**Overhead spray-painting robot: product brief**

**Who and why**
- We refinish large parts at customers' sites and build our own booth equipment. Our painters now work from ladders in solvent vapour.
- We need a six-axis painting robot arm that hangs from an overhead runway and travels along the booth. The floor must stay free for work on a conveyor.
- Volume: 40 a year.

**Work**
- Carries 20 kg at the tool flange, and comes with an automatic spray gun.
- Travels at least 7 m along the booth at 1 m/s.
- At 2.5 m from its turning axis, the wrist reaches every height from 1.0 to 2.6 m above the floor.
- The tool can tilt at least 100° away from the arm's last link, in any direction.
- Paint pressure at the gun stays steady over that height.

**Booth and interfaces**
- The underside of the roof steel is 3,960 mm above the floor. Six crossings, 1,750 mm apart, each take four M16 bolts on an 820 × 70 mm pattern, with the 820 across the booth.
- Runway no longer than 10 m. Total hung mass no more than 3,000 kg.
- Tool flange to ISO 9409-1-50-4-M6.
- Supply 400 V three-phase, from a cabinet outside the booth.

**Environment and safety**
- Explosive atmosphere zone 1, gas group IIB, temperature class T4. Protection IP54.
- If control is lost at full travel speed, the robot stops at the runway's end without damage to the building or the runway.

**Service**
- Our own fitters maintain it on site. Any motor of the arm can be changed while the robot hangs in the booth.
- Position memory survives a power cut, and its battery can be changed without opening a protected enclosure.

# The design

**What hangs from the roof**

Everything follows from a long arm hung under a moving carriage. I allow 500 kg for the arm and 330 kg for the carriage, so with the payload 850 kg travels. The worst case is the arm stretched level across the booth. Estimated masses beyond the shoulder are 138 kg at 0.55 m, 57 at 1.15, 20 at 2.0, 11 at 2.8 and the 20 kg load at 2.98 m. That is 272 kg m, or 2.7 kN m at the shoulder, and about 3.5 kN m about the turning axis.

The roof bolts are 820 mm apart, so I hang one beam under each bolt line. A single central beam would bend every cross tie. It would also put the guide rails' seats only about 190 mm apart, against 630 mm now, and 3.5 kN m would then load them with an 18 kN couple instead of 5.6 kN. Any play in the guides would show three times as large at the gun.

With two beams, one side carries 4.2 + 5.6 = 9.8 kN. The beams are 300 × 150 × 8 box in S355. Over 1,750 mm that load bends one by about 0.07 mm, so strength doesn't set the depth. The inner face has to carry a guide rail and a rack, with room for the pinion between them, and that does. Rails and rack sit on pads that are milled in line after the runway is welded. Shims at the guide blocks take up the gauge.

**Getting the reach**

The base face is 900 mm under the roof steel, and the shoulder is 700 mm lower and 250 mm out, so it stands 2,360 mm above the floor. The upper arm is 1,150 mm. From elbow to wrist it is √(1,620² + 130²) = 1,625 mm, which puts the wrist about 3.03 m from the turning axis. At 2.5 m out, the straight arm drops √(2,775² − 2,250²) = 1,624 mm and reaches 0.74 m above the floor. For 2.6 m it folds to about 53° at J2 and −13° at J3, well inside the joint ranges of −80 to 120° and −135 to 80°.

The upper arm hangs beside the turret, so it can swing past it. I make base, turret and upper arm in ductile iron. An aluminium upper arm would save about 60 kg near the shoulder, only 0.3 kN m, and at the same walls would bend more than twice as far. Beyond the elbow every kilogram counts, so housing, forearm and wrist are aluminium.

**Motors in solvent vapour**

Six flameproof motors would each be heavier: in the 2 kW size the case goes from 8.5 to 12.5 kg. Instead, the arm's six motors stand in rooms purged with air. It enters at the elbow, flows back through conduit and turret, and leaves at the base through a valve whose switches enable the drives. Only the rail motor stands in booth air, and that one is flameproof. Switches and valves are intrinsically safe.

Motors in the wrist would need power cables and purge air through joints that turn ±360°. I put all three in the elbow housing and run three concentric shafts through the forearm: a 45 mm tube, a 25 mm tube and a 10 mm rod. The rod turns at up to 550/360 × 60 × 50 = 4,580 rpm, and unsupported over 1.3 m it would whirl near 700 rpm. So a bearing in mid-forearm carries the outer tube, and rubber-jacketed bushes steady the inner shafts. I estimate the first whirl at 7,000 rpm, still to be tested.

The wrist is three tapering segments with its middle axis slanted 60° to both neighbours. Half a turn of that axis tilts the tool 120°. The price is that the wrist axes are coupled, and the controller must correct for it.

**Axis by axis**

- Rail: 10 N m through 10:1 on a 66 mm pinion gives about 2.7 kN after losses. I estimate that the motor's rotor acts like another 310 kg on top of the 850, which leaves 2.3 m/s². At 1 m/s the motor turns 2,900 rpm of its 3,200. The motor's full peak would give 7.5 kN, which is 248 N m at the pinion and above the gearbox's 200 N m. So the drive's peak is limited to 6 kN, or 198 N m.
- J1: no weight to hold. A 3 kW motor through 159:1 is rated at 1,750 N m, about 2.8 rad/s² for the stretched arm before the motor's own inertia. The reducer is hollow, so the cables pass through its middle.
- J2: needs 2.7 kN m and has 3.6 from 4.5 kW and 162:1. A spring balancer would have to work on both sides of plumb and sit in overspray. I leave it out, so motor and brake hold the full weight.
- J3: needs about 0.8 kN m and has 1.12.
- J6: needs 20 × 9.81 × 0.10 = 20 N m with the load 100 mm off its axis, and has 22.
- J5: with the load also 60 mm past the flange, needs 35 N m and has 44.
- J4: with the wrist folded level, the load is 282 mm off the axis, which takes 55 N m. The wrist's own 11 kg, about 100 mm off the axis, take 11 more. A 50:1 wave reducer like J5's has a mean rating of 55, 11 short of that 66, so it could pass through such poses but not hold them. J4 therefore has the same size in 80:1, with 87 by catalogue. The price is top speed, 225°/s instead of 360, with its shaft at 3,000 rpm either way.

**Running into the ends**

At 1 m/s the carriage has ½ × 850 × 1² = 425 J, and with the motor's rotor I estimate 580 J. Two rubber buffers at each end take 800 J. A motor that still pushes with 6 kN would use up the other 220 J in 37 mm, and the overtravel switch trips only 20 mm before the buffers. J1 to J3 end on soft steel posts. The J2 post, 40 mm thick, sees 9,000/0.176 = 51 kN at 37.5 mm above its socket, which is 305 MPa. It bears the drive's peak, as S355 this thick yields at 345 MPa, but bends in a runaway and is then replaced. How much energy it takes up is still to be worked out.

**Making forty a year**

Forty sets justify patterns and sand casting, but not dies. The castings have one core at most, 1.5° of draft on most walls, and stock only where faces are machined. The reducer seats in the iron castings are bored. Runway and carriage are sawn sections and laser-cut plate, welded and then machined where something must fit. The forearm is a cast cone, a 115 × 10 mm tube and a turned end, and the wrist reducer's seat is bored after welding. I buy motors, reducers, rails, rack, bearings, mitre gears, gun and energy chain.

**Cables and hoses**

The energy chain is anchored near mid-stroke, so it needs only half the travel plus its bend, 4.6 m. It lies in a tray outside one beam. An outrigger on the carriage takes the bundle over, and it hangs in a loop to the base's connector. Wires go through J1, then in conduit round the shoulder and the elbow. Paint and air hoses run outside, where they are easy to change. They collect overspray and limit how many turns the wrist may make in all. The elbow's conduit also ends J3's bend at −135°.

**Assembly and service**

The runway is welded, machined and fitted with rails. The carriage slides on from one end, and then the end stops are bolted in. Base, turret, upper arm, elbow, forearm and wrist follow. Each wrist motor comes out backward with its pinion, since a 48 mm gear passes the 50 mm pilot bore. The larger motors draw their gears out with them, since none is thicker than the 52 mm seal around it. The arm must be slung before J2 or J3 loses its brake.

**Check against the brief**

- 20 kg: met, with its centre up to 100 mm off axis and 60 mm past the flange; with the wrist folded level, J4 holds 66 N m of its 87, and J6, the tightest axis, 20 of its 22.
- Free floor: met, all of it hangs from the roof, and the cabinet stands outside the booth.
- Travel and speed: met, 7.7 m for the 7 asked, at 1 m/s.
- Wrist heights at 2.5 m: met, from 0.74 m, below the 1.0 m wanted, to above 2.6 m.
- Tilt: met, 120° against 100°.
- Steady paint pressure: 1.6 m of paint is about 0.2 bar. A regulator on the gun evens it out; to be tested.
- Roof bolts and height: met, six crossings at 1,750 mm with holes on 820 × 70 mm, their tops 3,960 mm above the floor.
- Runway length: met, 9.0 m of 10.
- Hung mass: met, about 2.5 t by estimate, under the 3.0 t allowed.
- Spray gun, tool flange and 400 V supply: met; the flange has four M6 on a 50 mm circle and a 63 mm spigot.
- Zone 1: missed so far. The base's power connector and the battery holder stand in booth air without an explosion rating, and the encoders' backup circuit, which stays live when the purge stops, has none either. Solvent paint can also charge its plain PTFE hose, which must become a conductive, earthed one. Before release the connector must give way to certified glands, with terminals inside the purged base, and cell, holder and backup circuit must become intrinsically safe, the encoders' backup inputs included. Still to be worked out are the room for 52 terminals and the ends of five cables in the connector box, beside the encoder board, and, with the encoders' maker, the current and stored energy that the backup inputs allow.
- IP54: to be tested.
- Stop at the runway's end: not shown yet, 800 J against 580 J plus the motor's push. That push, and the buffers' force on end stops, runway and roof bolts, must be worked out, and the buffers enlarged if need be; then to be tested.
- Motor change while hung: met, with the arm slung.
- Position memory: a cell in the base keeps the counts of the arm's six encoders through a power cut, and the rail's encoder is backed up from the cabinet; to be tested.
- Battery change: met, the cell's holder opens outside the base.
- 40 a year: the processes suit it; not costed.

The controller, not the structure, keeps the wrist off the base and beams. The changes due before release aren't in the model yet: it still has the base's power connector and the plain PTFE hose, and lacks the certified glands, the terminals inside the purged base and the intrinsically safe cell, holder and backup circuit.

design.py (build123d, millimetres) builds the pieces and their assembly, and ends with product, the parts list, where each made piece names the folder of its shop programs. Its other words: bodies: what moves as one, the first standing still; joins: how the copies of a body hold; joints: a tree, each at 0 in the pose drawn; stops: copies that meet at the end of a range; couples: gears, screws, belts and cables; order: each copy with the way it comes from, and how far; show: about six seconds of the product at work; stands: false if it is held, hung or bolted down; mounted: what a wall, door or bench holds; yearly: how many are made in a year; spec: the ratings, loads, sizes and flows of such a product; drives: what moves each axis; tools: tool points with their payload; harnesses: wires and cables with their ends, holds and runs, cut to length; tolerances: datums, sizes and fits that matter, by piece. Part 1 of 5:

FILE: design.py
"""Inverted six-axis spray robot on an overhead runway."""

import math
from bisect import bisect
from collections import defaultdict, namedtuple
from contextlib import contextmanager
from functools import cache
from itertools import accumulate

from build123d import *


# ---- Axes
BASE_Z = 1650  # base face above the elbow's lowest point; the booth's floor is 1410 lower
J2_OUT, J2_UP = 250, 700  # shoulder from the J1 axis and from the base face
UPPER = 1150  # J2 to J3
FORE_OFF, FORE_Y = 130, -160  # forearm axis above J3 and beside J1
FORE = 1620  # J3 to where J5 crosses J4
WRIST_BEND, WRIST_L, WRIST_OUT = 60, 120, 88  # triple-roll wrist: J5's slant to both J4 and J6, its length between them, and from there to the flange face
A1, A2, A3, A4, A5, A6 = -43, 52, 31, -30, 0, 50
ROLL_ZERO = 180  # how far wrist housing and tool flange stand turned on their seats when J4 and J6 read zero
RANGES = {"J1": (-170, 170), "J2": (-80, 120), "J3": (-135, 80), "J4": (-360, 360), "J5": (-360, 360), "J6": (-360, 360)}
# J3 bends back until the elbow's conduit comes up to the upper arm.
# Within these ranges the controller keeps the wrist off base and beams and the gun off the forearm, and limits the turns that the hoses take in all.
STROKE = (-6050, 1650)
PAYLOAD = 20

# ---- Fits and standard parts
LEAD = 0.5  # lead-in chamfer
DRILL_POINT = 0.3  # length of a drill's cone, in diameters
PLAY = 0.04  # off the diameter of a pilot
PRESS, PUSH = 0.01, 0.02  # interference and play on the diameter of a bearing seat; no bearing is pressed on both rings
TIGHT = 0.04  # interference of a spigot in a drive tube
EASY = 0.2  # play on the diameter of a welded spigot, a sleeve or a rod
SHIM_T = 2  # shims are picked from 1 to 3 mm at assembly
RUN = 0.1  # between the fixed and the moving part of a bought unit
DRAFT = 1.5
PITCH = {3: 0.5, 4: 0.7, 5: 0.8, 6: 1, 8: 1.25, 10: 1.5, 12: 1.75, 16: 2, 20: 2.5, 50: 1.5}  # ISO 261
HEADS = {3: (5.5, 2.5), 4: (7, 3), 5: (8.5, 4), 6: (10, 5), 8: (13, 6), 10: (16, 8), 12: (18, 10), 16: (24, 14), 20: (30, 17)}  # ISO 4762: head, key
CLEAR = {3: 3.4, 4: 4.5, 5: 5.5, 6: 6.6, 8: 9, 10: 11, 12: 13.5, 16: 17.5, 20: 22}  # ISO 273
BEARINGS = {"6800": (10, 19, 5), "6001": (12, 28, 8), "6803": (17, 26, 5), "6805": (25, 37, 7), "6810": (50, 65, 7)}  # all with rubbing seals (2RS)
NEEDLE_BEARING_BORE, NEEDLE_BEARING_OD, NEEDLE_BEARING_L = 50, 58, 25  # HK5025
NEEDLE_BEARING_NEEDLE, NEEDLE_BEARING_N, NEEDLE_BEARING_WALL = 3, 43, 1
SHAFT_SEALS = {10: (10, 17, 3), 25: (25, 32, 4), 50: (50, 58, 4)}
PIN_D, PIN_L, SHORT_PIN_L, PIN_WALL = 3, 16, 6, 0.6  # ISO 8752 spring pins in the small gears and the drive tubes
SUNK_HEAD, SUNK_KEYS, SUNK = 2.24, {4: 2.5, 6: 4}, 0.3  # ISO 10642: head in diameters, key; how far it lies under the skin
# Screws, studs and plugs are set with thread-locking sealant; flanges that have no gasket or O-ring, with liquid sealant.

Turned = namedtuple("Turned", "outer inner", defaults=[()])  # (diameter, z) along the outside and along the bore
Holes = namedtuple("Holes", "kind face spots d depth through fine drilled", defaults=[False, None, None])  # kind: drill, tap, ream, flat or countersink; fine: its pitch
Gear = namedtuple("Gear", "module teeth z0 z1")
LOW = (Align.CENTER, Align.CENTER, Align.MIN)


def steps(z, *runs):
    """(diameter, z) corners of a stepped shaft or bore that starts at z; each run is a diameter and where it ends."""
    ends = [z, *(end for _, end in runs)]
    return [(d, at) for (d, _), a, b in zip(runs, ends, ends[1:]) for at in (a, b)]


def polar(radius, *angles):
    return [(radius * math.cos(math.radians(a)), radius * math.sin(math.radians(a))) for a in angles]


def circle_of(count, pcd, first=0):
    return polar(pcd / 2, *(first + 360 * k / count for k in range(count)))


def grid(xs, ys):
    return [(x, y) for x in xs for y in ys]


def facing(way, x=0, y=0, z=0):
    """The plane through a point that looks along +X, -X, +Y, -Y, +Z or -Z."""
    normal = [(way[1] == axis) * (1 if way[0] == "+" else -1) for axis in "XYZ"]
    return Plane((x, y, z), (0, 1, 0) if way[1] == "X" else (1, 0, 0), normal)


def radial(plane, d, z, angle):
    """The plane that touches a cylinder about this plane's normal."""
    return Plane(plane.location * Rot(0, 0, angle) * facing("+X", d / 2, 0, z).location)


def oblong(x0, x1, y0, y1, radius):
    return [(x0, y0, radius), (x1, y0, radius), (x1, y1, radius), (x0, y1, radius)]


def rounded_face(corners, inset=0, plane=Plane.XY):
    """A convex outline of (x, y, corner radius), counter-clockwise, drawn in by inset."""
    points, edges = [Vector(x, y) for x, y, _ in corners], []
    for k, (_, _, radius) in enumerate(corners):
        come, go = (points[k] - points[k - 1]).normalized(), (points[(k + 1) % len(points)] - points[k]).normalized()
        first, last = Vector(come.Y, -come.X), Vector(go.Y, -go.X)
        middle = (first + last).normalized()
        centre = points[k] - middle * (radius / middle.dot(first))
        edges.append(Edge.make_three_point_arc(*(centre + way * (radius - inset) for way in (first, middle, last))))
    lines = [Edge.make_line(a @ 1, b @ 0) for a, b in zip(edges, edges[1:] + edges[:1])]
    return plane * Face(Wire([edge for pair in zip(edges, lines) for edge in pair]))


def spaced(corners, inset, count):
    """Places at even steps round that outline."""
    line = rounded_face(corners, inset).outer_wire()
    return [(round(spot.X), round(spot.Y)) for spot in (line @ ((k + 0.5) / count) for k in range(count))]


CENTRE = [(0, 0)]
PLUG_D, PLUG_PITCH, PLUG_L = 10, 1, 8  # DIN 906
ZERO_D, ZERO_DEPTH = 5, 8


def pitch_of(holes):
    return holes.fine or PITCH[holes.d]


def grease_port(face, length, spots=CENTRE):
    """A way into a gear room, threaded for a plug or a nipple. Each room has two: grease is pumped in at one until it shows at the other."""
    return Holes("tap", face, spots, PLUG_D, PLUG_L + 4, fine=PLUG_PITCH, drilled=length)


def zero_hole(face):
    """Each joint has one in either link. A two-pin gauge enters both only at the joint's zero, where the encoder is mastered."""
    return Holes("ream", face, CENTRE, ZERO_D, ZERO_DEPTH, drilled=ZERO_DEPTH)


def radial_holes(kind, size, depth, plane, d, z, angles, through=True):
    return [Holes(kind, radial(plane, d, z, angle), CENTRE, size, depth, through) for angle in angles]


# ---- Bought drives
Servo = namedtuple("Servo", "side length flange pilot pilot_h pcd screw shaft shaft_l key plug")
SERVO_180 = Servo(180, 290, 20, 114.3, 3, 200, 12, 35, 79, (10, 3), 28)
SERVO_130L = Servo(130, 260, 12, 110, 5, 145, 8, 22, 55, (6, 2.5), 28)
SERVO_130 = SERVO_130L._replace(length=230)
SERVO_EX = SERVO_130L._replace(length=250)  # flameproof, as it stands outside the purged rooms
TERMINAL_BOX = (44, 56, 96)
SERVO_60L = Servo(60, 170, 7, 50, 3, 70, 5, 14, 30, (5, 2), 18)
SERVO_60 = SERVO_60L._replace(length=150)
ENCODER_PLUG, SOCKET_OUT = 15, 24
# Reducers seat on z = 0, with the pilot below and the output above
Reducer = namedtuple("Reducer", "od flange pilot depth out_d out_z bore screw spots out_screw out_spots ratio")
J1_UNIT = Reducer(347, 26, 306, 56, 280, 45, 110, 10, circle_of(16, 326, 11.25), 16, circle_of(8, 240, 22.5), 35)
J2_UNIT = Reducer(295, 60, 250, 45, 240, 95, 56, 12, circle_of(16, 273, 11.25), 16, circle_of(12, 180, 15), 162)
J3_UNIT = Reducer(238, 45, 196, 30, 190, 75, 56, 10, circle_of(12, 216, 15), 12, circle_of(12, 140, 15), 141)
WAVE_25 = Reducer(115, 9, 90, 27, 78, 21, 35, 4, circle_of(8, 102, 22.5), 6, circle_of(4, 66, 45), 50)
J4_UNIT = WAVE_25._replace(ratio=80)  # holds the load with the wrist folded level
WAVE_17 = Reducer(80, 7, 62, 22, 52, 18, 14, 3, circle_of(8, 71, 22.5), 4, circle_of(6, 22), 50)
WAVE_END, WAVE_BORE, WAVE_KEY = -46, 26, (5, 1.7)  # keyed end of the hollow input shaft
ORING_CORD, ORING_AT, GROOVE_W, GROOVE_DEPTH = 3, -8, 4, 2.5
LIP_SEAL = (52, 68, 8)
GEARBOX_SIDE, GEARBOX_L, GEARBOX_PILOT, GEARBOX_SHAFT, GEARBOX_OUT, GEARBOX_RATIO = 120, 140, 110, 32, 90, 10
GEARBOX_KEY, GEARBOX_SPOTS = (10, 3), circle_of(4, 130, 45)
Mitre = namedtuple("Mitre", "module teeth face hub front back")  # front and back from the cones' apex
BIG_MITRE, SMALL_MITRE = Mitre(2, 32, 8, 48, 18, 38), Mitre(1.5, 20, 5, 18, 8, 18)  # angular mitre gears, for the wrist's bend
MITRE_PIN, MITRE_SET = 14.5, 29


def encoder_nets(axis):
    return ["+5V", "GND", f"{axis} DATA+", f"{axis} DATA-", "VBAT", "SCREEN"]


def servo_holes(servo, face, depth, through=False):
    return Holes("tap", face, circle_of(4, servo.pcd, 45), servo.screw, depth, through)


# ---- Runway
BEAM_W, BEAM_H, BEAM_R = 150, 300, 16
BEAM_WALL, BEAM_CAP_T = 8, 4
BEAM_X, BEAM_Z, BEAM_L, RUNWAY_Y = 410, BASE_Z + 480, 4500, -2200  # each girder is two beams, butt-welded at RUNWAY_Y
BEAM_IN, BEAM_OUT, BEAM_MIDDLE, BEAM_TOP = BEAM_X - BEAM_W / 2, BEAM_X + BEAM_W / 2, BEAM_Z + BEAM_H / 2, BEAM_Z + BEAM_H
TIE_H, TIE_FLANGE, TIE_WALL, TIE_PITCH = 120, 60, 7, 1750  # two channels back to back
TIE_YS = [-6600 + k * TIE_PITCH for k in range(6)]
TIE_HOLES = [Holes("drill", facing("+Y", y=TIE_H / 2), grid((-BEAM_X, BEAM_X), (-35,)), CLEAR[16], TIE_WALL, True)]  # to the building
BRACE, BRACE_L, BRACE_ANGLE, BRACED_BAYS = 40, 1640, 30, (2, 4)
PAD_T, PAD_BAR, RAIL_PAD_W, RACK_PAD_W = 20, 25, 60, 30  # seats and shoulders are milled in line on the welded runway, parallel within 0.05
RAIL_Z, RAIL_W, RAIL_H, RAIL_WAIST, RAIL_PITCH, RAIL_L, RAIL_SINK = BEAM_Z + 80, 45, 38, 33, 105, 2940, 17  # size 45
RAIL_YS = [RUNWAY_Y + k * RAIL_L for k in (-1, 0, 1)]
RAIL_PADS = 4  # so that each rail joint lies within a pad
RAIL_PAD_L = len(RAIL_YS) * RAIL_L // RAIL_PADS
RAIL_PAD_YS = [RUNWAY_Y + (k + 0.5 - RAIL_PADS / 2) * RAIL_PAD_L for k in range(RAIL_PADS)]
RAIL_SPOTS, RAIL_PAD_SPOTS = ([((k + 0.5) * RAIL_PITCH - length / 2, 0) for k in range(length // RAIL_PITCH)] for length in (RAIL_L, RAIL_PAD_L))
BLOCK_H, BLOCK_W, BLOCK_L, BLOCK_Y, BLOCK_SPOTS = 60, 120, 139, 255, grid((-40, 40), (-50, 50))
RACK_MODULE, RACK_TEETH, RACK_SIDE, RACK_Z, RACK_HOLE_AT, RACK_SINK, RACKS = 3, 212, 29, BEAM_Z + 266, 9, 9, 4
RACK_L = RACK_TEETH * math.pi * RACK_MODULE
RACK_YS = [(k * RACK_TEETH - 550) * math.pi * RACK_MODULE for k in range(RACKS)]
RACK_SPOTS = [((k - 3.5) * RACK_L / 8, 0) for k in range(8)]
RAIL_PAD_HOLES = [Holes("tap", facing("+Z", z=PAD_T), RAIL_PAD_SPOTS, 12, PAD_T, True)]
RACK_PAD_HOLES = [Holes("tap", facing("+Z", z=PAD_T), RACK_SPOTS, 8, PAD_T, True)]
RAIL_SEAT, RACK_SEAT = (-RAIL_W / 2, RAIL_PAD_W / 2), (RACK_HOLE_AT, -RACK_PAD_W / 2)  # from the shoulder to the open edge
CHEEK_L, CHEEK_PLATE, CHEEK_Z = 760, 22, (BEAM_Z - 5, BEAM_TOP - 10)
CHEEK_T, CHEEK_SEAT = 20, 200  # both ends are faced on the welded carriage, for the guide blocks
BUFFER_D, BUFFER_L, BUFFER_STUD = 80, 63, (12, 24)  # a pair stops the carriage from full speed
BUFFER_Z, BUFFER_OUT = BEAM_Z + 160, 32  # the rubber bulges clear of rail and beam
END_STOP, END_PAD = (100, 80, 70), (100, 80, 25)  # along the beam, high, out from the beam
END_STOP_YS = [end + way * (CHEEK_L / 2 + BUFFER_L + END_STOP[0] / 2) for end, way in zip(STROKE, (-1, 1))]
END_STOP_HOLES = [Holes("drill", facing("+Z", z=END_STOP[2]), grid((-30, 0), (0,)), CLEAR[16], END_STOP[2], True),
                  Holes("tap", facing("+X", x=END_STOP[0] / 2), [(0, BUFFER_OUT)], BUFFER_STUD[0], BUFFER_STUD[1] + 2)]
END_PAD_HOLES = [Holes("tap", facing("+Z", z=END_PAD[2]), END_STOP_HOLES[0].spots, 16, END_PAD[2], True)]
EARTH_BOSS, EARTH_BOSS_AT = (30, 30, 12), (-2330, BEAM_Z + 220)
EARTH_BOSS_HOLES = [Holes("tap", facing("+Z", z=EARTH_BOSS[2]), CENTRE, 8, EARTH_BOSS[2], True)]
FLAG = (200, 30, 40)  # overtravel flag
BRACKET_W, BRACKET_H, BRACKET_L = 60, 40, 285
TUBE_WALL, TAPPED_WALL = 3, 6
BRACKET_PAD = (80, 60, 8)
TRAY_X, TRAY_W, TRAY_H, TRAY_T, TRAY_L, TRAY_GAP = 650, 200, 90, 2, 1600, 2
TRAY_Z = BEAM_Z + 60
BRACKET_YS = [-6600 + k * TRAY_L for k in range(6)]
TRAY_SCREW_X, TRAY_SCREW_Y = 78, 14
BRACKET_HOLES = [Holes("tap", facing("+Z", z=BRACKET_H / 2), grid([TRAY_X - BEAM_OUT + s * TRAY_SCREW_X for s in (-1, 1)], (-TRAY_SCREW_Y, TRAY_SCREW_Y)), 6, TAPPED_WALL, True)]
Holder = namedtuple("Holder", "bore side thick screws screw_l")
HOLDER_35, HOLDER_40, HOLDER_44 = (Holder(bore, 80, 30, 64, 90) for bore in (35, 40, 44))
HOLDER_73 = Holder(73, 104, 30, 88, 110)
CHAIN_W, CHAIN_H, CHAIN_R, CHAIN_LINK, CHAIN_END_Y, CHAIN_FIXED_Y = 110, 80, 200, 100, -200, -2400
CHAIN_Z = TRAY_Z + TRAY_T + CHAIN_H / 2
CHAIN_BEND_Y = -3300
ROLLER_D, ROLLER_L, ROLLER_AXLE, ROLLER_YS, ROLLER_SAG = 50, 160, 16, (-1550, -50), 15  # they carry the chain's upper run
ROLLER_Z = CHAIN_Z + 2 * CHAIN_R - CHAIN_H / 2 - ROLLER_SAG - ROLLER_D / 2
ROLLER_POST, ROLLER_UP = (260, 60, 20), 105
ROLLER_POST_HOLES = [Holes("tap", facing("+Z", z=ROLLER_POST[2]), [(ROLLER_UP, 0)], ROLLER_AXLE, ROLLER_POST[2], True)]
ANCHOR_SPOTS = grid((-HOLDER_44.screws / 2, HOLDER_44.screws / 2), (CHAIN_FIXED_Y - BRACKET_YS[2] - TRAY_L / 2,))
ANCHOR_BAR = (100, 30, 10)  # under the tray
ANCHOR_HOLES = [Holes("tap", facing("+Z", z=ANCHOR_BAR[2]), [(x, 0) for x, _ in ANCHOR_SPOTS], 6, ANCHOR_BAR[2], True)]
TRAY_SPOTS = grid((-TRAY_SCREW_X, TRAY_SCREW_X), (TRAY_SCREW_Y - TRAY_L / 2, TRAY_L / 2 - TRAY_SCREW_Y))

# ---- Hard stops: mild steel posts in bored sockets. They bear the drive's peak torque, and bend to take up a runaway at full speed
Stop = namedtuple("Stop", "name d socket boss point", defaults=[0])  # point: the drill's cone under a reamed socket
MAIN_STOP, ELBOW_STOP = Stop("Stop", 40, 50, 76), Stop("Elbow stop", 30, 45, 60)
J2_STOP = MAIN_STOP._replace(point=10)
STOP_H, STOP_SLEEVE, STOP_SCREW = 50, 5, (8, 110)


def stop_post(stop):
    return Turned(steps(0, (stop.d - PLAY, stop.socket + STOP_H)), steps(0, (CLEAR[STOP_SCREW[0]], stop.socket + STOP_H)))


def stop_holes(stop, face, spots):
    """The threads in the floors of the sockets."""
    return Holes("tap", face.offset(-stop.socket), spots, STOP_SCREW[0], STOP_SCREW[1] + stop.point - stop.socket - STOP_H + 3)


def stop_sockets(stop, holes):
    return [(Plane(holes.face.location * Pos(x, y, stop.socket)), [(stop.d, stop.socket)]) for x, y in holes.spots]


# ---- Base: z runs from the mounting face toward the turret
BASE_HALF, BASE_FLAT, BASE_FLANGE, BASE_H, BASE_WALL = 305, 185, 32, 230, 10
BASE_FOOT, BASE_FOOT_R, BASE_TOP_D, BASE_CONE_H, BASE_CEILING = 570, 170, 440, 175, 200
POCKET_AT, POCKET_W, BASE_BOLT_AT = 262, 130, 305
BOX_X, BOX_W, BOX_H, BOX_MOUTH = -450, 270, 200, (220, 150)
BASE_SPOTS = [tuple(Vector(BASE_BOLT_AT, side).rotate(Axis.Z, 45 + 90 * k))[:2] for k in range(4) for side in (-34, 34)]
BASE_DOWELS = polar(BASE_BOLT_AT + 20, 45, 225)
BOX_SPOTS = grid((-121, 121), (-50, 50)) + grid((-60, 60), (-87, 87))
J1_STOP_AT, J1_STOP_Z, VALVE_BOSS, PURGE_Z = 215, 250, 302, 62
BASE_LAND, BASE_POST, VALVE_THREAD = (350, 2), (-182, 52), (20, 1.5)
POST_D, POST_L, POST_IN, POST_THREAD, HOOK_DROP, HOOK_L, HOOK_R = 12, 400, 16, 28, 155, 100, 24
BASE_HOLES = {
    "bolts": Holes("drill", facing("+Z", z=BASE_FLANGE - 2), BASE_SPOTS, CLEAR[20], BASE_FLANGE - 2, True),
    "seats": Holes("flat", facing("+Z", z=BASE_FLANGE), BASE_SPOTS, 36, 2),
    "dowels": Holes("ream", facing("-Z"), [(x, -y) for x, y in BASE_DOWELS], 12, BASE_FLANGE, True),
    "reducer": Holes("tap", facing("+Z", z=BASE_H), J1_UNIT.spots, J1_UNIT.screw, 22),
    "stop": stop_holes(MAIN_STOP, facing("+Z", z=J1_STOP_Z), [(-J1_STOP_AT, 0)]),
    "zero": zero_hole(facing("+Y", 0, BASE_TOP_D / 2, 215)),
    "post": Holes("tap", facing("+Z", z=BASE_H - BASE_LAND[1]), [BASE_POST], POST_D, BASE_H - BASE_LAND[1] - BASE_CEILING, True),
    "plate": Holes("tap", facing("-X", BOX_X, 0, BOX_H / 2), BOX_SPOTS, 6, 12),
    "valve": Holes("tap", Plane((VALVE_BOSS - PURGE_Z * math.tan(math.radians(DRAFT)), 0, PURGE_Z), (0, 1, 0), (1, 0, math.tan(math.radians(DRAFT)))), CENTRE, VALVE_THREAD[0], 20, fine=VALVE_THREAD[1], drilled=48)}
PLATE_T, PLATE_W, PLATE_H, COVER_R = 6, 260, 192, 24
GASKET_T, GASKET_GAP, SPACER_D, SPACER_HOLE = 3, 2, 10, 9.5  # the foam is squeezed down to the spacer rings
SOCKET_CUT, SOCKET_SPOTS, SOCKET_FLANGE, SOCKET_AT, HOOD = (72, 86), grid((-32.5, 32.5), (-55, 55)), (90, 124), -40, (82, 94, 80)  # heavy-duty size 32 B
BOARD_W, BOARD_H, BOARD_T, BOARD_AT, BOARD_LIFT, BOARD_SPOTS = 84, 90, 1.6, (62, -25), 10, grid((-37, 37), (-40, 40))
BOARD_INLET, BOARD_OUTLETS = (0, -4), grid((-23, 0, 23), (14, 30))
CELL_AT, CELL_CUT, CELL_SPOTS, CELL_DEPTH = (62, 48), 34, grid((-26, 26), (0,)), 62  # the backup cell is changed from outside
INLET_NETS = [net for supply, way in (("+24V", "+"), ("GND", "-")) for net in (supply, *(f"J{k} DATA{way}" for k in range(1, 7)), "SCREEN")]

# ---- Carriage
PEDESTAL_X, PEDESTAL_Y, PEDESTAL_T, FOOT_PLATE, DECK_T = 220, 260, 10, 25, 15
FOOT_T = 23  # faced on the welded carriage, for the base
CHEEK_X = BEAM_IN - PAD_T - BLOCK_H - SHIM_T  # outer face
DECK_Z = CHEEK_Z[0] - DECK_T
PEDESTAL_H = DECK_Z - BASE_Z - FOOT_T
FOOT_HALF, FOOT_FLAT = 310, 230  # the foot plate shuts the base's purged room
FOOT_FACE = facing("+Z", z=FOOT_T)
FOOT_HOLES = [Holes("tap", FOOT_FACE, BASE_SPOTS, 20, FOOT_T, True), Holes("ream", FOOT_FACE, BASE_DOWELS, 12, FOOT_T, True)]
EARTH_WASHER_T, EARTH_LUG_T = 0.8, 1.5
EARTH_HOLES = [Holes("tap", facing("+Z", z=PEDESTAL_T), [(0, 40)], 8, PEDESTAL_T, True)]
RAIL_PINION = Gear(RACK_MODULE, 22, 16, 44)
PINION_Z = RACK_Z + RACK_HOLE_AT - RACK_SIDE + RACK_MODULE - RACK_MODULE * RAIL_PINION.teeth / 2
DRIVE_PLATE, DRIVE_SPOTS, DRIVE_WINDOW = (240, 130, 12), grid((-100, 100), (-45, 45)), 116
CATCH, CATCH_SPOTS = (50, 60, 50), grid((0,), (-15, 15))
SENSOR_AT, SENSOR_L, SENSOR_GAP, SENSOR_THREAD = (150, BEAM_Z + 210), 72, 2, (12, 1)  # barrel to IEC 60947-5-2
SENSOR_OUT = BEAM_IN - (CHEEK_X - CHEEK_T + CHEEK_PLATE) - FLAG[2] - SENSOR_GAP
CHEEK_FACE, CHEEK_MIDDLE = facing("+Z", z=CHEEK_T), facing("+Z", z=CHEEK_PLATE)  # a cheek's y counts from the rail
CHEEK_HOLES = {
    "blocks": Holes("drill", CHEEK_FACE, [(s * BLOCK_Y + x, y) for s in (-1, 1) for x, y in BLOCK_SPOTS], CLEAR[12], CHEEK_T, True),
    "drive": Holes("tap", CHEEK_MIDDLE, [(x, y + PINION_Z - RAIL_Z) for x, y in DRIVE_SPOTS], 10, CHEEK_PLATE, True),
    "catch": Holes("tap", CHEEK_FACE, [(s * (CHEEK_L - CATCH[0]) / 2, y + BUFFER_Z - RAIL_Z) for s in (-1, 1) for _, y in CATCH_SPOTS], 10, CHEEK_T, True),
    "sensor": Holes("tap", CHEEK_MIDDLE, [(-SENSOR_AT[0], SENSOR_AT[1] - RAIL_Z)], SENSOR_THREAD[0], CHEEK_PLATE, True, SENSOR_THREAD[1])}
CATCH_HOLES = [Holes("flat", facing("+Z", z=CATCH[2]), CATCH_SPOTS, 18, 10), Holes("drill", facing("+Z", z=CATCH[2]), CATCH_SPOTS, CLEAR[10], CATCH[2], True)]
WEB_W, WEB_H, WEB_WINDOW = 2 * (CHEEK_X - CHEEK_T), CHEEK_Z[1] - CHEEK_Z[0], (-150, 70, 70)
REGULATOR_Z, REGULATOR_PITCH, REGULATOR_BAR = BEAM_Z + 210, 125, (380, 40, 40)
WEB_HOLES = [Holes("tap", facing("+Z", z=PEDESTAL_T), grid((-175, 175), (REGULATOR_Z - CHEEK_Z[0],)), 6, PEDESTAL_T, True)]
RIGGER, RIGGER_X, RIGGER_RUNS, RIGGER_BEND, RIGGER_R = 50, 40, (470, 420), 25, 200
RIGGER_Z, RUNG_XS = DECK_Z - 5 - RIGGER / 2, (315, 475)
TIP_PLATE, TIP_X, CHAIN_ARM_T = (150, 350, 8), 915, 10
RISER_X, RISER_W, RISER_T, RISER_CLAMP = 960, 120, 60, 70
RISER_Z = RIGGER_Z + RIGGER / 2 + TIP_PLATE[2]
RISER_L = CHAIN_Z + 2 * CHAIN_R - CHAIN_H / 2 - CHAIN_ARM_T - RISER_Z
RISER_HOLES = [Holes("tap", facing("+X", x=RISER_T / 2), grid((-HOLDER_73.screws / 2, HOLDER_73.screws / 2), (RISER_CLAMP,)), 6, TAPPED_WALL, True)]
TIP_HOLES = [Holes("tap", facing("-Z"), [(-30, 0)], 6, TIP_PLATE[2], True), Holes("tap", facing("+Z", z=TIP_PLATE[2]), [(-52, 55)], 8, TIP_PLATE[2], True)]  # hose clip, earth screw
CHAIN_ARM = [(580, -300), (720, -300), (800, -70), (998, -70), (998, 70), (680, 70), (580, -30)]
CHAIN_ARM_HOLES = [Holes("tap", facing("+Z", z=CHAIN_ARM_T), [(TRAY_X + x, CHAIN_END_Y) for x, _ in ANCHOR_SPOTS], 6, CHAIN_ARM_T, True)]

# ---- Turret: rows are z, then x from and to, y from and to, fullness and parting
J1_OUT = BASE_H + J1_UNIT.out_z
NECK_D, RECESS, TURRET_WALL, TURRET_FLOOR, TURRET_TOP = 316, 6, 9, 345, 858
TURRET_ROWS = [(318, -150, 150, -150, 150, 2, 0), (350, -166, 166, -170, 166, 2, 0), (400, -202, 204, -220, 198, 2.3, 0), (450, -220, 256, -250, 212, 3, 0),
               (520, -225, 358, -260, 215, 4.5, 0), (600, -225, 418, -260, 215, 6, 0), (700, -225, 435, -260, 215, 6, 0), (790, -225, 425, -260, 215, 6, 0),
               (870, -225, 385, -260, 215, 6, 0)]
J2_SEAT, J2_MOTOR_Y, J2_BOSS_D, J2_BOSS_END, J2_ROOM_D, J2_WEB = -345, -235, 304, -200, 236, 27
J1_WHEEL, J1_PINION = Gear(2, 100, 0, 22), Gear(2, 22, 0, 24)
J1_MOTOR_AT = (0, -J1_WHEEL.module * (J1_WHEEL.teeth + J1_PINION.teeth) / 2, 440)
J1_GEAR_Z, GEAR_ROOM_D, GEAR_ROOM_TOP, GREASE_Z, PINION_WAY, NEEDLE_Z = J1_OUT + 5, 210, 323, 298, 60, 328
ORING_LEAD = (3, 20)  # length and angle of the cone that leads the cable tube's O-ring in, to ISO 3601-2
TOWER = Turned([(78, 325), (82, 350), (172, 420), (172, J1_MOTOR_AT[2])])  # carries the J1 motor
J1_WHEEL_SPOTS, TUBE_SPOTS = circle_of(6, 98), circle_of(4, 124, 45)
NECK_COLLAR = Turned([(NECK_D - 2, 326), (346, 332), (346, 346), (NECK_D, 352)])
J1_LUG, J1_LUG_T = [(140, -34), (J1_STOP_AT, -7), (J1_STOP_AT + 1, 0), (J1_STOP_AT, 7), (140, 34)], 44
TURRET_RIB, TURRET_RIB_Y, TURRET_RIB_ZS = oblong(-150, -70, -5, 5, 4), -270, (535, 810)
POST_FACE, POST_BOSS = facing("+Z", -22, 50, TURRET_FLOOR + 12), 26
Cover = namedtuple("Cover", "rim outline roof screws")  # the slanted joint face, the rim's corners on it, and the roof seen along the ridge
COVER_T, COVER_FLANGE, COVER_FLANGE_T, COVER_SCREW_AT, COVER_DRAFT, RIM_W, RIM_T = 4.5, 17, 7, 9, 3, 24, 16
GATE_LAND = (60, 10, 0.3)  # on a cover's ridge, where it is poured
TURRET_SLOPE = 40
TURRET_RIM = [(-215, -328, 125), (424, -328, 155), (418, 264, 335), (-218, 264, 150)]
TURRET_COVER = Cover(Plane((0, 0, 632)).rotated((-TURRET_SLOPE, 0, 0)), TURRET_RIM, [(-342, 0), (16, 290), (266, 0)], spaced(TURRET_RIM, COVER_SCREW_AT, 12))
J2_STOP_AT, J2_STOPS = 176, (RANGES["J2"][0] - 23, RANGES["J2"][1] + 23)
PORT_D, PORT_PAD, PORT_SPOTS = 56, 96, circle_of(4, 76, 45)
TURRET_PORT, TURRET_CLIP = facing("-X", -230, 0, 540), facing("-X", -222, -100, 560)
REST_FACE, REST_PAD = facing("+Y", 10, 215, 420), (120, 40)  # the casting lies on it while J2 is bored
J2_FACE, J2_MOTOR_FACE = facing("-Y", J2_OUT, J2_SEAT, J2_UP), facing("+Y", J2_OUT, J2_MOTOR_Y, J2_UP)
TURRET_HOLES = {
    "output": Holes("tap", facing("-Z", z=J1_OUT), [(x, -y) for x, y in J1_UNIT.out_spots], J1_UNIT.out_screw, 33),
    "grease": grease_port(facing("+Y", 0, NECK_D / 2, GREASE_Z), (NECK_D - GEAR_ROOM_D) / 2 + 1),
    "J1 drain": grease_port(facing("-X", -NECK_D / 2, 0, GREASE_Z), (NECK_D - GEAR_ROOM_D) / 2 + 1),
    "J2 drain": grease_port(facing("+Z", J2_OUT, -280, J2_UP + J2_BOSS_D / 2 + 2), (J2_BOSS_D - J2_ROOM_D) / 2 + 3),
    "J1 zero": zero_hole(facing("+Y", 0, NECK_D / 2, J1_OUT + 6)),
    "J2 zero": zero_hole(facing("+X", J2_OUT + J2_BOSS_D / 2, J2_SEAT + 12, J2_UP)),
    "reducer": Holes("tap", J2_FACE, J2_UNIT.spots, J2_UNIT.screw, 24),
    "stops": stop_holes(J2_STOP, J2_FACE, polar(J2_STOP_AT, *(90 - a for a in J2_STOPS))),
    "J2 motor": servo_holes(SERVO_180, J2_MOTOR_FACE, 18),
    "J1 motor": servo_holes(SERVO_130L, facing("+Z", *J1_MOTOR_AT), 15),
    "post": Holes("tap", POST_FACE, CENTRE, POST_D, POST_IN + 3),
    "cover": Holes("tap", TURRET_COVER.rim, TURRET_COVER.screws, 5, 8),
    "port": Holes("tap", TURRET_PORT, PORT_SPOTS, 5, 8),
    "clip": Holes("tap", TURRET_CLIP, CENTRE, 6, 12, True)}

# ---- Upper arm: x runs from J2 to J3, z outward from the reducers' faces
ARM_Y, J3_STOP_AT = J2_SEAT - J2_UNIT.out_z, 150
ARM_PARTING, ARM_WALL, SCOOP_FLOOR = 40, 9, 38
ARM_ROWS = [(x, -half, half, 10, 130, (5, 6), ARM_PARTING) for x, half in ((-142, 142), (30, 142), (200, 128), (450, 108), (800, 96), (1000, 104), (1130, 112), (1262, 112))]
ARM_ROOM = [(x, -half, half, 10, 130, (5, 6), ARM_PARTING) for x, half in ((222, 124), (450, 108), (800, 96), (948, 100))]
ARM_SLOPES = [((-160, 52), (20, 108), (230, 132)), ((930, 132), (1110, 104), (1280, 46))]  # arcs that thin both ends
SCOOPS = [((0, 112), (135, 80)), ((UPPER, 88), (UPPER - 125, 70))]  # each spans two circles: x and radius
ARM_PADS = [(0, 262, J2_UNIT), (UPPER, 210, J3_UNIT)]
ARM_LUGS, LUG_D = [(J2_STOP_AT, 70, 80), (UPPER - J3_STOP_AT, 55, 46)], 44  # x, height, length across the arm
CLAMP_SWING = 20  # both clamps point into their conduits' loops
ARM_CLAMPS = {"shoulder clamp": facing("+Z", 155, -12, SCOOP_FLOOR).rotated((0, 0, CLAMP_SWING)), "elbow clamp": facing("+Z", 1040, 14, 60).rotated((0, -30, 0)).rotated((0, 0, CLAMP_SWING))}
ARM_CLIPS, CORE_HOLES, CORE_HOLE_D, CORE_PAD, TUNNEL_D = (300, 580, 860), (370, 590, 810), 50, 5, 68  # cable way
ARM_EARTHS = grid((390, 770), (28,))
ARM_HOLES = {
    "J2": Holes("drill", facing("-Z"), J2_UNIT.out_spots, CLEAR[16], SCOOP_FLOOR, True),
    "J3": Holes("drill", facing("-Z", UPPER), J3_UNIT.out_spots, CLEAR[12], SCOOP_FLOOR, True),
    "J2 seats": Holes("flat", facing("+Z", z=SCOOP_FLOOR), J2_UNIT.out_spots, 26, 10),
    "J3 seats": Holes("flat", facing("+Z", UPPER, 0, SCOOP_FLOOR), J3_UNIT.out_spots, 20, 10),
    "grease": grease_port(facing("+Z", z=SCOOP_FLOOR), SCOOP_FLOOR + 1, [(0, 0), (UPPER, 0)]),
    "J2 zero": zero_hole(facing("-Y", 0, -ARM_PADS[0][1] / 2, 4)),
    "J3 zero": zero_hole(facing("+Y", UPPER, ARM_PADS[1][1] / 2, 4)),
    **{name: Holes("tap", face, grid((0,), (-HOLDER_40.screws / 2, HOLDER_40.screws / 2)), 6, 13) for name, face in ARM_CLAMPS.items()},
    "clip seats": Holes("flat", facing("+Z", z=131), grid(ARM_CLIPS, (0,)) + ARM_EARTHS, 20, 2),
    "earth": Holes("tap", facing("+Z", z=129), ARM_EARTHS, 8, 10, True),
    "clips": Holes("tap", facing("+Z", z=129), grid(ARM_CLIPS, (0,)), 6, 10, True)}

# ---- Elbow: x runs along the forearm from J3
J3_SEAT = ARM_Y + J3_UNIT.out_z
ELBOW_SIDE, ELBOW_FRONT, ELBOW_WALL, ELBOW_EDGE, ELBOW_SLOPE = -350, 265, 10, 18, 32
ELBOW_OUTLINE = [(-218, -134, 130), (50, -134, 140), (259, -20, 50), (259, 266, 24), (-218, 266, 60)]  # x, z, corner radius
J3_BOSS_D, J3_MOTOR_Y, J3_WEB, J3_STOPS = 244, -300, 27, (RANGES["J3"][0] - 18, RANGES["J3"][1] + 18)
NOSE_D, NOSE_BORE, NOSE_T, NOSE_SPOTS = 236, 192, 30, circle_of(8, 214, 22.5)
ELBOW_RIM = [(-130, -252, 150), (260, -252, 70), (255, 292, 66), (-15, 292, 62), (-127, 57, 180)]
ELBOW_DOME_RS, ELBOW_DOME_EDGE = (112, 50, 48, 48, 100), 44  # the cover's radii: from each corner of the rim, and round its side
ELBOW_COVER = Cover(Plane((0, -176, 0), (0, 0, 1), (*polar(1, 90 + ELBOW_SLOPE)[0], 0)), ELBOW_RIM, [(-236, 0), (-18, 298), (300, 84)], spaced(ELBOW_RIM, COVER_SCREW_AT, 10))
J3_FACE, J3_MOTOR_FACE, NOSE_FACE = facing("-Y", y=J3_SEAT), facing("+Y", y=J3_MOTOR_Y), facing("+X", ELBOW_FRONT, FORE_Y, FORE_OFF)
ELBOW_PORT, ELBOW_CLIP = facing("-Y", -10, ELBOW_SIDE - 3, 197), facing("+Z", 10, -300, 264)
ELBOW_HOLES = {
    "reducer": Holes("tap", J3_FACE, J3_UNIT.spots, J3_UNIT.screw, 23),
    "stops": stop_holes(ELBOW_STOP, J3_FACE, polar(J3_STOP_AT, *(a - 90 for a in J3_STOPS))),
    "zero": zero_hole(facing("-X", -J3_BOSS_D / 2, J3_SEAT + 7)),
    "port": Holes("tap", ELBOW_PORT, PORT_SPOTS, 5, ELBOW_WALL + 3, True),
    "motor": servo_holes(SERVO_130, J3_MOTOR_FACE, 16),
    "drain": grease_port(J3_MOTOR_FACE, J3_WEB + 1, [(-78, 0)]),
    "purge": Holes("tap", J3_MOTOR_FACE, [(0, -78)], 6, 12),
    "nose": Holes("tap", NOSE_FACE, NOSE_SPOTS, 8, 19),
    "dowel": Holes("ream", NOSE_FACE, polar(107, 90), 8, 12),
    "cover": Holes("tap", ELBOW_COVER.rim, ELBOW_COVER.screws, 5, 9),
    "clip seat": Holes("flat", ELBOW_CLIP.offset(3), CENTRE, 20, 3),
    "clip": Holes("tap", ELBOW_CLIP, CENTRE, 6, 11, True)}

# ---- Forearm: z runs along it from J3. Gears and shafts
J4_WHEEL, J5_WHEEL, J6_WHEEL = Gear(1.5, 42, 299, 311), Gear(1.5, 36, 284, 296), Gear(1.5, 36, 269, 281)
J4_PINION, WRIST_PINION = Gear(1.5, 30, 30, 42), Gear(1.5, 30, 15, 27)  # they pass the motors' pilot bores
WRIST_MOTOR_Z, CONE_Z, CONE_PILOT, TUBE_Z, FLARE_END = 259, 280, 184, (545, 1435), 1573
WRIST_MOTORS = {axis: (120 * k, wheel.module * (wheel.teeth + WRIST_PINION.teeth) / 2)  # angle, distance
                for k, (axis, wheel) in enumerate((("J4", J4_WHEEL), ("J5", J5_WHEEL), ("J6", J6_WHEEL)))}
END_BEARING_Z, END_SHIM_T = 262, 0.5  # the shim is picked to take up the end play of all three shafts
END_CAP, END_CAP_Z = (22, 4), 241  # shuts the gear room behind the J6 shaft
MOTOR_PLATE = Turned(steps(END_CAP_Z, (33, WRIST_MOTOR_Z), (NOSE_BORE - PLAY, ELBOW_FRONT), (NOSE_D, CONE_Z)),
                     steps(END_CAP_Z, (END_CAP[0], END_BEARING_Z - END_SHIM_T), (26 + PUSH, 267), (CONE_PILOT, CONE_Z)))
MOTOR_PILOTS = [polar(far, angle)[0] for angle, far in WRIST_MOTORS.values()]
MOTOR_PLATE_HOLES = [
    Holes("drill", facing("+Z", z=CONE_Z), NOSE_SPOTS, CLEAR[8], CONE_Z - ELBOW_FRONT, True),
    Holes("ream", facing("+Z", z=CONE_Z), polar(107, 0), 8, CONE_Z - ELBOW_FRONT, True),
    Holes("tap", facing("+Z", z=267), [(x + u, y + v) for (x, y), (angle, _) in zip(MOTOR_PILOTS, WRIST_MOTORS.values()) for u, v in circle_of(4, SERVO_60.pcd, 45 + angle)], 5, 8, True)]
FORE_D, FORE_WALL = 115, 10
FORE_SPIGOT, SPIGOT_L, WELD_GROOVE = FORE_D - 2 * FORE_WALL - EASY, 40, 12  # the spigots back full-penetration welds, which fill the grooves and are dressed flush
FOREARM_CONE = Turned([*steps(CONE_Z - 4, (CONE_PILOT - PLAY, CONE_Z), (NOSE_D, 298)), (200, 335), (146, 440), (FORE_D + 2, TUBE_Z[0] - WELD_GROOVE), *steps(TUBE_Z[0], (FORE_SPIGOT, TUBE_Z[0] + SPIGOT_L))],
                      steps(CONE_Z - 4, (176, 318), (65 + PUSH, 325), (SHAFT_SEALS[50][1], 332)))
CONE_ROOM = [(SHAFT_SEALS[50][1], 332), (150, 338), (160, 370), (124, 440), (92, 515), (78, TUBE_Z[0] - 4), (78, TUBE_Z[0] + SPIGOT_L)]  # cored
CONE_PORTS = [grease_port(facing(f"{side}Y", z=290).offset(NOSE_D / 2), 31) for side in "+-"]
CONE_HOLES = [Holes("flat", facing("+Z", z=342), NOSE_SPOTS, 17, 44), Holes("drill", facing("-Z", z=CONE_Z), NOSE_SPOTS, CLEAR[8], 18, True),
              Holes("ream", facing("-Z", z=CONE_Z), polar(107, 0), 8, 10)]
J4_OUT = FLARE_END - 5
J4_SEAT = J4_OUT - WAVE_25.out_z
END_BORE, END_MOUTH, END_SEAT = 84, 120, (WAVE_25.pilot, WAVE_25.depth + 1)
FOREARM_END = Turned([*steps(TUBE_Z[1] - SPIGOT_L, (FORE_SPIGOT, TUBE_Z[1])), (FORE_D + 2, TUBE_Z[1] + WELD_GROOVE), (FORE_D + 2, 1455), (144, 1530), (144, FLARE_END)],
                     steps(TUBE_Z[1] - SPIGOT_L, (END_BORE, J4_SEAT - SHIM_T - END_SEAT[1]), (END_SEAT[0], J4_SEAT - SHIM_T), (END_MOUTH, FLARE_END)))
J4_ZERO_AT, J6_ZERO_LEAN = -22.5, 15
FOREARM_ZERO = zero_hole(radial(Plane.XY, FOREARM_END.outer[-1][0], FLARE_END - 10, J4_ZERO_AT + ROLL_ZERO))
FOREARM_END_HOLES = [Holes("tap", facing("+Z", z=J4_SEAT - SHIM_T), WAVE_25.spots, WAVE_25.screw, 10)]
J4_TUBE, J5_TUBE, J6_ROD = (45, 2.5, 345, 1484), (25, 2.5, 330, 1560), (10, 247, FORE - SMALL_MITRE.front)  # diameter, wall, from, to
TUBE_HONE, TUBE_SPIGOT = 0.5, 20  # the tubes' ends are honed, pressed onto their spigots and pinned


def tube_seat(tube):
    return tube[0] - 2 * tube[1] + TUBE_HONE


def tube_pins(tube, end, bore=None):
    """Two opposite pin holes at one end (0 or 1) of a drive tube, or those in the spigot with this bore."""
    z = (tube[2] + TUBE_SPIGOT / 2, tube[3] - TUBE_SPIGOT / 2)[end]
    outside, inside = (tube_seat(tube) + TIGHT, bore) if bore else (tube[0], tube_seat(tube))
    return radial_holes("drill", PIN_D, (outside - inside) / 2, Plane.XY, outside, z, (90, 270))


J4_SPIGOT, J5_SPIGOT = (tube_seat(tube) + TIGHT for tube in (J4_TUBE, J5_TUBE))
BAND_ZS, BAND_TURNS, BAND_W, BAND_T, BAND_GAP, HOSE_BORE = (560, 925, 1370), (65, 55, -60), 22, 5, 1, 19
MID_BEARING_Z = 905  # halves the span of the three shafts, so that they whirl only far above their top speed
STEADY_Z, STEADY_L, STEADY_GRIP, STEADY_PLAY = {"J5": MID_BEARING_Z, "J6": (MID_BEARING_Z, 600, 1240)}, 24, 0.8, 0.2
CARRIER_D, CARRIER_SCREW, CARRIER_ANGLES = 82, (8, 20), range(BAND_TURNS[1], 360, 120)  # it passes the forearm's mouth; three set screws under the middle band centre it on the shaft
BEARING_CARRIER = Turned(steps(-1, (CARRIER_D, 32)), steps(-1, (65 - TIGHT, 7), (60, 10), (53, 32)))
CARRIER_TAPS = radial_holes("tap", CARRIER_SCREW[0], FORE_WALL, Plane.XY, FORE_D, BAND_ZS[1], CARRIER_ANGLES)
CARRIER_SINK = CARRIER_SCREW[1] + LEAD - (FORE_D - CARRIER_D) / 2 - DRILL_POINT * EASY  # the screws' cups bear in the drill's cone
CARRIER_SOCKETS = radial_holes("drill", CARRIER_SCREW[0] + EASY, CARRIER_SINK, Plane.XY, CARRIER_D, BAND_ZS[1] - MID_BEARING_Z, CARRIER_ANGLES, False)
J4_COLLAR = Turned([*steps(-12, (50 - PUSH - TIGHT / 2, 14)), (47, 20)], steps(-12, (J4_TUBE[0] - TIGHT, 20)))  # shrunk on, which swells its journal to a push fit
J4_KEYWAY = (J4_SEAT - 49, J4_SEAT - 29)
J4_GEAR = Turned(steps(299, (66, 311), (54, 318), (50 + PRESS, 334), (47, J4_TUBE[2]), (J4_SPIGOT, J4_TUBE[2] + TUBE_SPIGOT)),
                 steps(299, (37 + PUSH, 306), (SHAFT_SEALS[25][1], 311), (29, J4_TUBE[2] + TUBE_SPIGOT)))
J4_SOCKET = Turned(steps(J4_TUBE[3] - TUBE_SPIGOT, (J4_SPIGOT, J4_TUBE[3]), (48, J4_KEYWAY[1])), steps(J4_TUBE[3] - TUBE_SPIGOT, (31, J4_KEYWAY[0] - 4), (WAVE_25.bore, J4_KEYWAY[1])))
J5_GEAR = Turned(steps(284, (57, 296), (28, 299), (25 + PRESS, J5_TUBE[2]), (J5_SPIGOT, J5_TUBE[2] + TUBE_SPIGOT)),
                 steps(284, (19 - PRESS, 289), (SHAFT_SEALS[10][1], 293), (14, J5_TUBE[2] + TUBE_SPIGOT)))
J5_END = FORE - SMALL_MITRE.back - 1
J5_NOSE = Turned(steps(J5_TUBE[3] - TUBE_SPIGOT, (J5_SPIGOT, J5_TUBE[3]), (25 - PUSH, J5_END)), steps(J5_TUBE[3] - TUBE_SPIGOT, (14, J5_END - 5), (19 - PRESS, J5_END)))
J4_GEAR_PINS, J4_SOCKET_PINS = tube_pins(J4_TUBE, 0, J4_GEAR.inner[-1][0]), tube_pins(J4_TUBE, 1, J4_SOCKET.inner[0][0])
J5_GEAR_PINS, J5_NOSE_PINS = tube_pins(J5_TUBE, 0, J5_GEAR.inner[-1][0]), tube_pins(J5_TUBE, 1, J5_NOSE.inner[0][0])
J5_KEY = (J5_END - 13, 12, 3)  # middle, length, depth; it ends short of the bearing's seat
J6_GEAR = Turned(steps(247, (17 + PRESS, 267), (19.5, 269), (57, 281), (12.5, 284)), steps(247, (10, 284)))
J6_PIN_Z = 253
J6_PINS = [Holes("drill", facing("+X", x=J6_ROD[0] / 2), [(0, J6_PIN_Z), (0, FORE - MITRE_PIN)], PIN_D, J6_ROD[0], True)]
J6_GEAR_HOLES = [Holes("drill", facing("+X", x=8.5), [(0, J6_PIN_Z)], PIN_D, 17, True)]
Pinion = namedtuple("Pinion", "gear hub bore key screw screw_z")
PINIONS = {"rail": Pinion(RAIL_PINION, 52, GEARBOX_SHAFT, GEARBOX_KEY, 6, 8), "J4": Pinion(J4_PINION, 30, SERVO_60.shaft, SERVO_60.key, 4, 10),
           "wrist": Pinion(WRIST_PINION, 30, SERVO_60.shaft, SERVO_60.key, 4, 10)}
KEY_ROOM = 0.3  # over a key
BAND_BOSS, BAND_SPOTS = FORE_D / 2 + 9, grid((-66, 66), (0,))

# ---- J1 gears and cable tube
INPUT_BORE = 82  # of the wheel and the reducer's input, 3 clear of the cable tube
J1_WHEEL_BLANK = Turned(steps(-4, (124, 0), (J1_WHEEL.module * (J1_WHEEL.teeth + 2), 22)), steps(-4, (J1_UNIT.bore, 0), (INPUT_BORE, 22)))
J1_WHEEL_HOLES = [Holes("drill", facing("+Z", z=22), J1_WHEEL_SPOTS, CLEAR[6], 22, True)]
J1_WAIST = (38, J1_PINION.z1, 44)  # diameter, from, to: the hob runs out here
J1_PINION_BLANK = Turned(steps(0, (J1_PINION.module * (J1_PINION.teeth + 2), J1_WAIST[2]), (NEEDLE_BEARING_BORE, 100), (LIP_SEAL[0], 154)), steps(0, (15, 85), (9, 105), (SERVO_130.shaft, 154)))
CABLE_TUBE_D, TUBE_ORING_Z, TUBE_SEAT, TUBE_FLANGE = 76, 334, BASE_H - J1_UNIT.depth, 8  # the tube turns with reducer output and turret, and is sealed to both
TUBE_GROOVE = (CABLE_TUBE_D - 2 * GROOVE_DEPTH, TUBE_ORING_Z - GROOVE_W / 2, TUBE_ORING_Z + GROOVE_W / 2)
CABLE_TUBE = Turned(steps(TUBE_SEAT - TUBE_FLANGE, (138, TUBE_SEAT), (CABLE_TUBE_D - 2 * PLAY, TURRET_FLOOR + 3)),
                    [(88, TUBE_SEAT - TUBE_FLANGE), (77, TUBE_SEAT - 6), (70, TUBE_SEAT - 1), (68, TUBE_SEAT + 5), (68, TURRET_FLOOR - 3), (72, TURRET_FLOOR + 3)])
CABLE_TUBE_HOLES = [Holes("drill", facing("-Z", z=TUBE_SEAT - TUBE_FLANGE), TUBE_SPOTS, CLEAR[5], TUBE_FLANGE, True)]

# ---- Wrist: three tapering segments. In housing and head z runs along J4 or J6 from where J5 crosses it, and J5 leans toward +y
OBLIQUE, SEAM = Plane.XY.rotated((-WRIST_BEND, 0, 0)), 1
J5_SEAT = BIG_MITRE.back + 1 + WAVE_25.depth
J5_OUT = J5_SEAT + WAVE_25.out_z
WRIST_FOOT, WRIST_MOUTH, HEAD_FOOT = FLARE_END + SEAM - FORE, J5_OUT - SEAM, J5_OUT - WRIST_L

WRIST_FOOT_D, WRIST_D, HEAD_FOOT_D, HEAD_D, COLLAR = 140, 128, 124, 86, 14
WRIST_RING_D, HEAD_RING_D, WRIST_ROOM, HEAD_ROOM, J6_SEAT = 116, 100, 82, 36, 50
COLLAR_SCREW, WRIST_ANGLES, HEAD_ANGLES = (4, 20), range(135, 450, 45), [22.5 + 45 * k for k in range(8)]


def round_row(plane, d, z):
    """A circle about that plane's normal as a row of a bent skin: y and z of its two ends, and its width."""
    return (*(v for side in (-1, 1) for v in tuple(plane.from_local_coords((0, side * d / 2, z)))[1:]), d)


Bend = namedtuple("Bend", "start corner end pull")  # the skin runs from row to row and rounds off the corner, the closer the stronger its pull
WRIST_SKIN = Bend(round_row(Plane.XY, WRIST_FOOT_D - 1, WRIST_FOOT + COLLAR), (-69, 38, 76, -30, 135), round_row(OBLIQUE, WRIST_D, WRIST_MOUTH), 4)
HEAD_SKIN = Bend(round_row(OBLIQUE, HEAD_FOOT_D - 1, HEAD_FOOT + COLLAR), (-44, 46, 57, -39, 108), round_row(Plane.XY, HEAD_D, J6_SEAT), 2)


def collar_holes(plane, d, ring_d, foot, angles):
    return radial_holes("countersink", COLLAR_SCREW[0], (d - ring_d) / 2, plane, d, foot + COLLAR / 2, angles)


def ring_holes(d, top, angles):
    """A ring is screwed to a reducer's output at z = 0, and the next segment's collar to its rim."""
    return [Holes("flat", facing("+Z", z=top), WAVE_25.out_spots, 11, top - 7), Holes("drill", facing("+Z", z=7), WAVE_25.out_spots, CLEAR[6], 7, True),
            *radial_holes("tap", COLLAR_SCREW[0], 10, Plane.XY, d, top - COLLAR / 2, angles, False)]


RING_TOP = FORE + WRIST_FOOT + COLLAR - J4_OUT
WRIST_RING = Turned(steps(-3, (WRIST_RING_D - PLAY, RING_TOP)), steps(-3, (WAVE_25.out_d, 0), (SHAFT_SEALS[25][1], 6), (37 - PRESS, 13), (BIG_MITRE.hub + 3, RING_TOP)))
HEAD_RING = Turned(steps(-3, (HEAD_RING_D - PLAY, COLLAR)), steps(-3, (WAVE_25.out_d, 0), (HEAD_ROOM, COLLAR)))
WRIST_RING_HOLES, HEAD_RING_HOLES = ring_holes(WRIST_RING_D, RING_TOP, WRIST_ANGLES), ring_holes(HEAD_RING_D, COLLAR, HEAD_ANGLES)
WRIST_COLLAR = collar_holes(Plane.XY, WRIST_FOOT_D, WRIST_RING_D, WRIST_FOOT, WRIST_ANGLES)
WRIST_TAPS = Holes("tap", OBLIQUE.offset(J5_SEAT), WAVE_25.spots, WAVE_25.screw, 10)
WRIST_PORTS = [grease_port(facing(side).rotated((0, -5 * way, -4 * way)).offset(67), 29) for side, way in (("+X", 1), ("-X", -1))]
WRIST_ZEROS = [zero_hole(radial(Plane.XY, WRIST_FOOT_D, WRIST_FOOT + COLLAR / 2, J4_ZERO_AT)), zero_hole(radial(OBLIQUE, WRIST_D + 3, J5_SEAT - 8, 0))]
CROSS_BEARINGS = (J5_SEAT + WAVE_END, J5_OUT - 9)
CROSS_SHAFT = Turned(steps(SMALL_MITRE.front, (10, SMALL_MITRE.back), (12 + PRESS, CROSS_BEARINGS[0] + 8), (16, CROSS_BEARINGS[1]),
                           (12 + PRESS, WRIST_L - SMALL_MITRE.back), (10, WRIST_L - SMALL_MITRE.front)))
CROSS_PINS = [Holes("drill", facing("+X", x=5), [(0, MITRE_PIN), (0, WRIST_L - MITRE_PIN)], PIN_D, 10, True)]
HEAD_COLLAR = collar_holes(OBLIQUE, HEAD_FOOT_D, HEAD_RING_D, HEAD_FOOT, HEAD_ANGLES)
HEAD_TAPS = Holes("tap", facing("+Z", z=J6_SEAT), WAVE_17.spots, WAVE_17.screw, 8)
HEAD_PORTS = [grease_port(facing(side, 0, -3, 5).rotated((0, -15 * way, 6 * way)).offset(53), 38) for side, way in (("+X", 1), ("-X", -1))]
HEAD_ZEROS = [zero_hole(radial(OBLIQUE, HEAD_FOOT_D, HEAD_FOOT + COLLAR / 2, 0)), zero_hole(facing("+Y", 0, 44.3, J6_SEAT - 8).rotated((J6_ZERO_LEAN, 0, 0)))]
FLANGE_L, FLANGE_D, FLANGE_PILOT, FLANGE_NECK = WRIST_OUT - J6_SEAT - WAVE_17.out_z, 63, 6, 72
FLANGE_FOOT = J6_SEAT + SEAM - WRIST_OUT  # its skirt covers the reducer
TOOL_FLANGE = Turned([*steps(FLANGE_FOOT, (HEAD_D, -FLANGE_L - 5)), (FLANGE_NECK, -FLANGE_PILOT), *steps(-FLANGE_PILOT, (FLANGE_D - PLAY, 0))],  # ISO 9409-1-50-4-M6
                     steps(FLANGE_FOOT, (WAVE_17.od + 2, -FLANGE_L - 7), (WAVE_17.pilot + 2, -FLANGE_L - 3), (WAVE_17.out_d, -FLANGE_L), (12, 10 - FLANGE_L), (31.5, 0)))
FLANGE_SPOTS, FLANGE_PIN = circle_of(4, 50, 45), [(25, 0)]
FLANGE_HOLES = [Holes("drill", facing("+Z", z=10 - FLANGE_L), WAVE_17.out_spots, CLEAR[4], 10, True), Holes("tap", facing("+Z"), FLANGE_SPOTS, 6, 12), Holes("ream", facing("+Z"), FLANGE_PIN, 6, 8)]
FLANGE_ZERO = zero_hole(facing("-Y", 0, -38.6, -13).rotated((-J6_ZERO_LEAN, 0, 0)))

# ---- Gun bracket: x runs from the flange toward the nozzle. A slanted web carries a tilted boss, from which a slim rod reaches the gun's clamp
ADAPTER_FOOT = Turned([(FLANGE_NECK, SEAM - FLANGE_PILOT), (FLANGE_NECK - 2, 8.5), (8, 11)])
ADAPTER_WEB, ADAPTER_WEB_T = [(-38, 4, 2), (30, 4, 4), (70, 14, 4), (40, 46, 4)], 22
ADAPTER_AT, ADAPTER_D, ADAPTER_T, ADAPTER_TILT, ADAPTER_EDGE = (64, 0, 27), 72, 38, 18, 7
ROD_D, ROD_RISE, ROD_R, ROD_IN, ROD_RUNS, ROD_BOSS = 16, 20, 40, 14, (107, 24), (28, 44)
ROD_AXIS = facing("+X", *ADAPTER_AT).rotated((0, -ROD_RISE, 0))
ROD_END = ROD_AXIS.from_local_coords((0, -ROD_R, ROD_RUNS[0])) + (ROD_RUNS[1], 0, ROD_R)
ADAPTER_HOLES = {
    "seats": Holes("flat", facing("+Z", z=11), FLANGE_SPOTS, 11, 3),
    "screws": Holes("drill", facing("+Z", z=8), FLANGE_SPOTS, CLEAR[6], 8, True),
    "dowel": Holes("ream", facing("-Z"), FLANGE_PIN, 6, 9),
    "rod": Holes("drill", ROD_AXIS.offset(ROD_BOSS[1]), CENTRE, ROD_D + EASY, ROD_BOSS[1] + ROD_IN + 1),
    "rod screw": Holes("countersink", facing("-Y", *ADAPTER_AT).offset(ADAPTER_D / 2), CENTRE, 6, (ADAPTER_D - ROD_D) / 2 + 1, True)}
GUN_CLAMP_T, GUN_CLAMP_D, GUN_UP, GUN_STEM, GUN_EYE = 20, 54, 60, 22, (30, 38)
GUN_SLIT, GUN_EARS, GUN_EAR_AT = 3, (40, 28), 32
CLAMP_FACE = facing("+X", *(ROD_END + (-GUN_CLAMP_T - 2, 0, GUN_UP)))
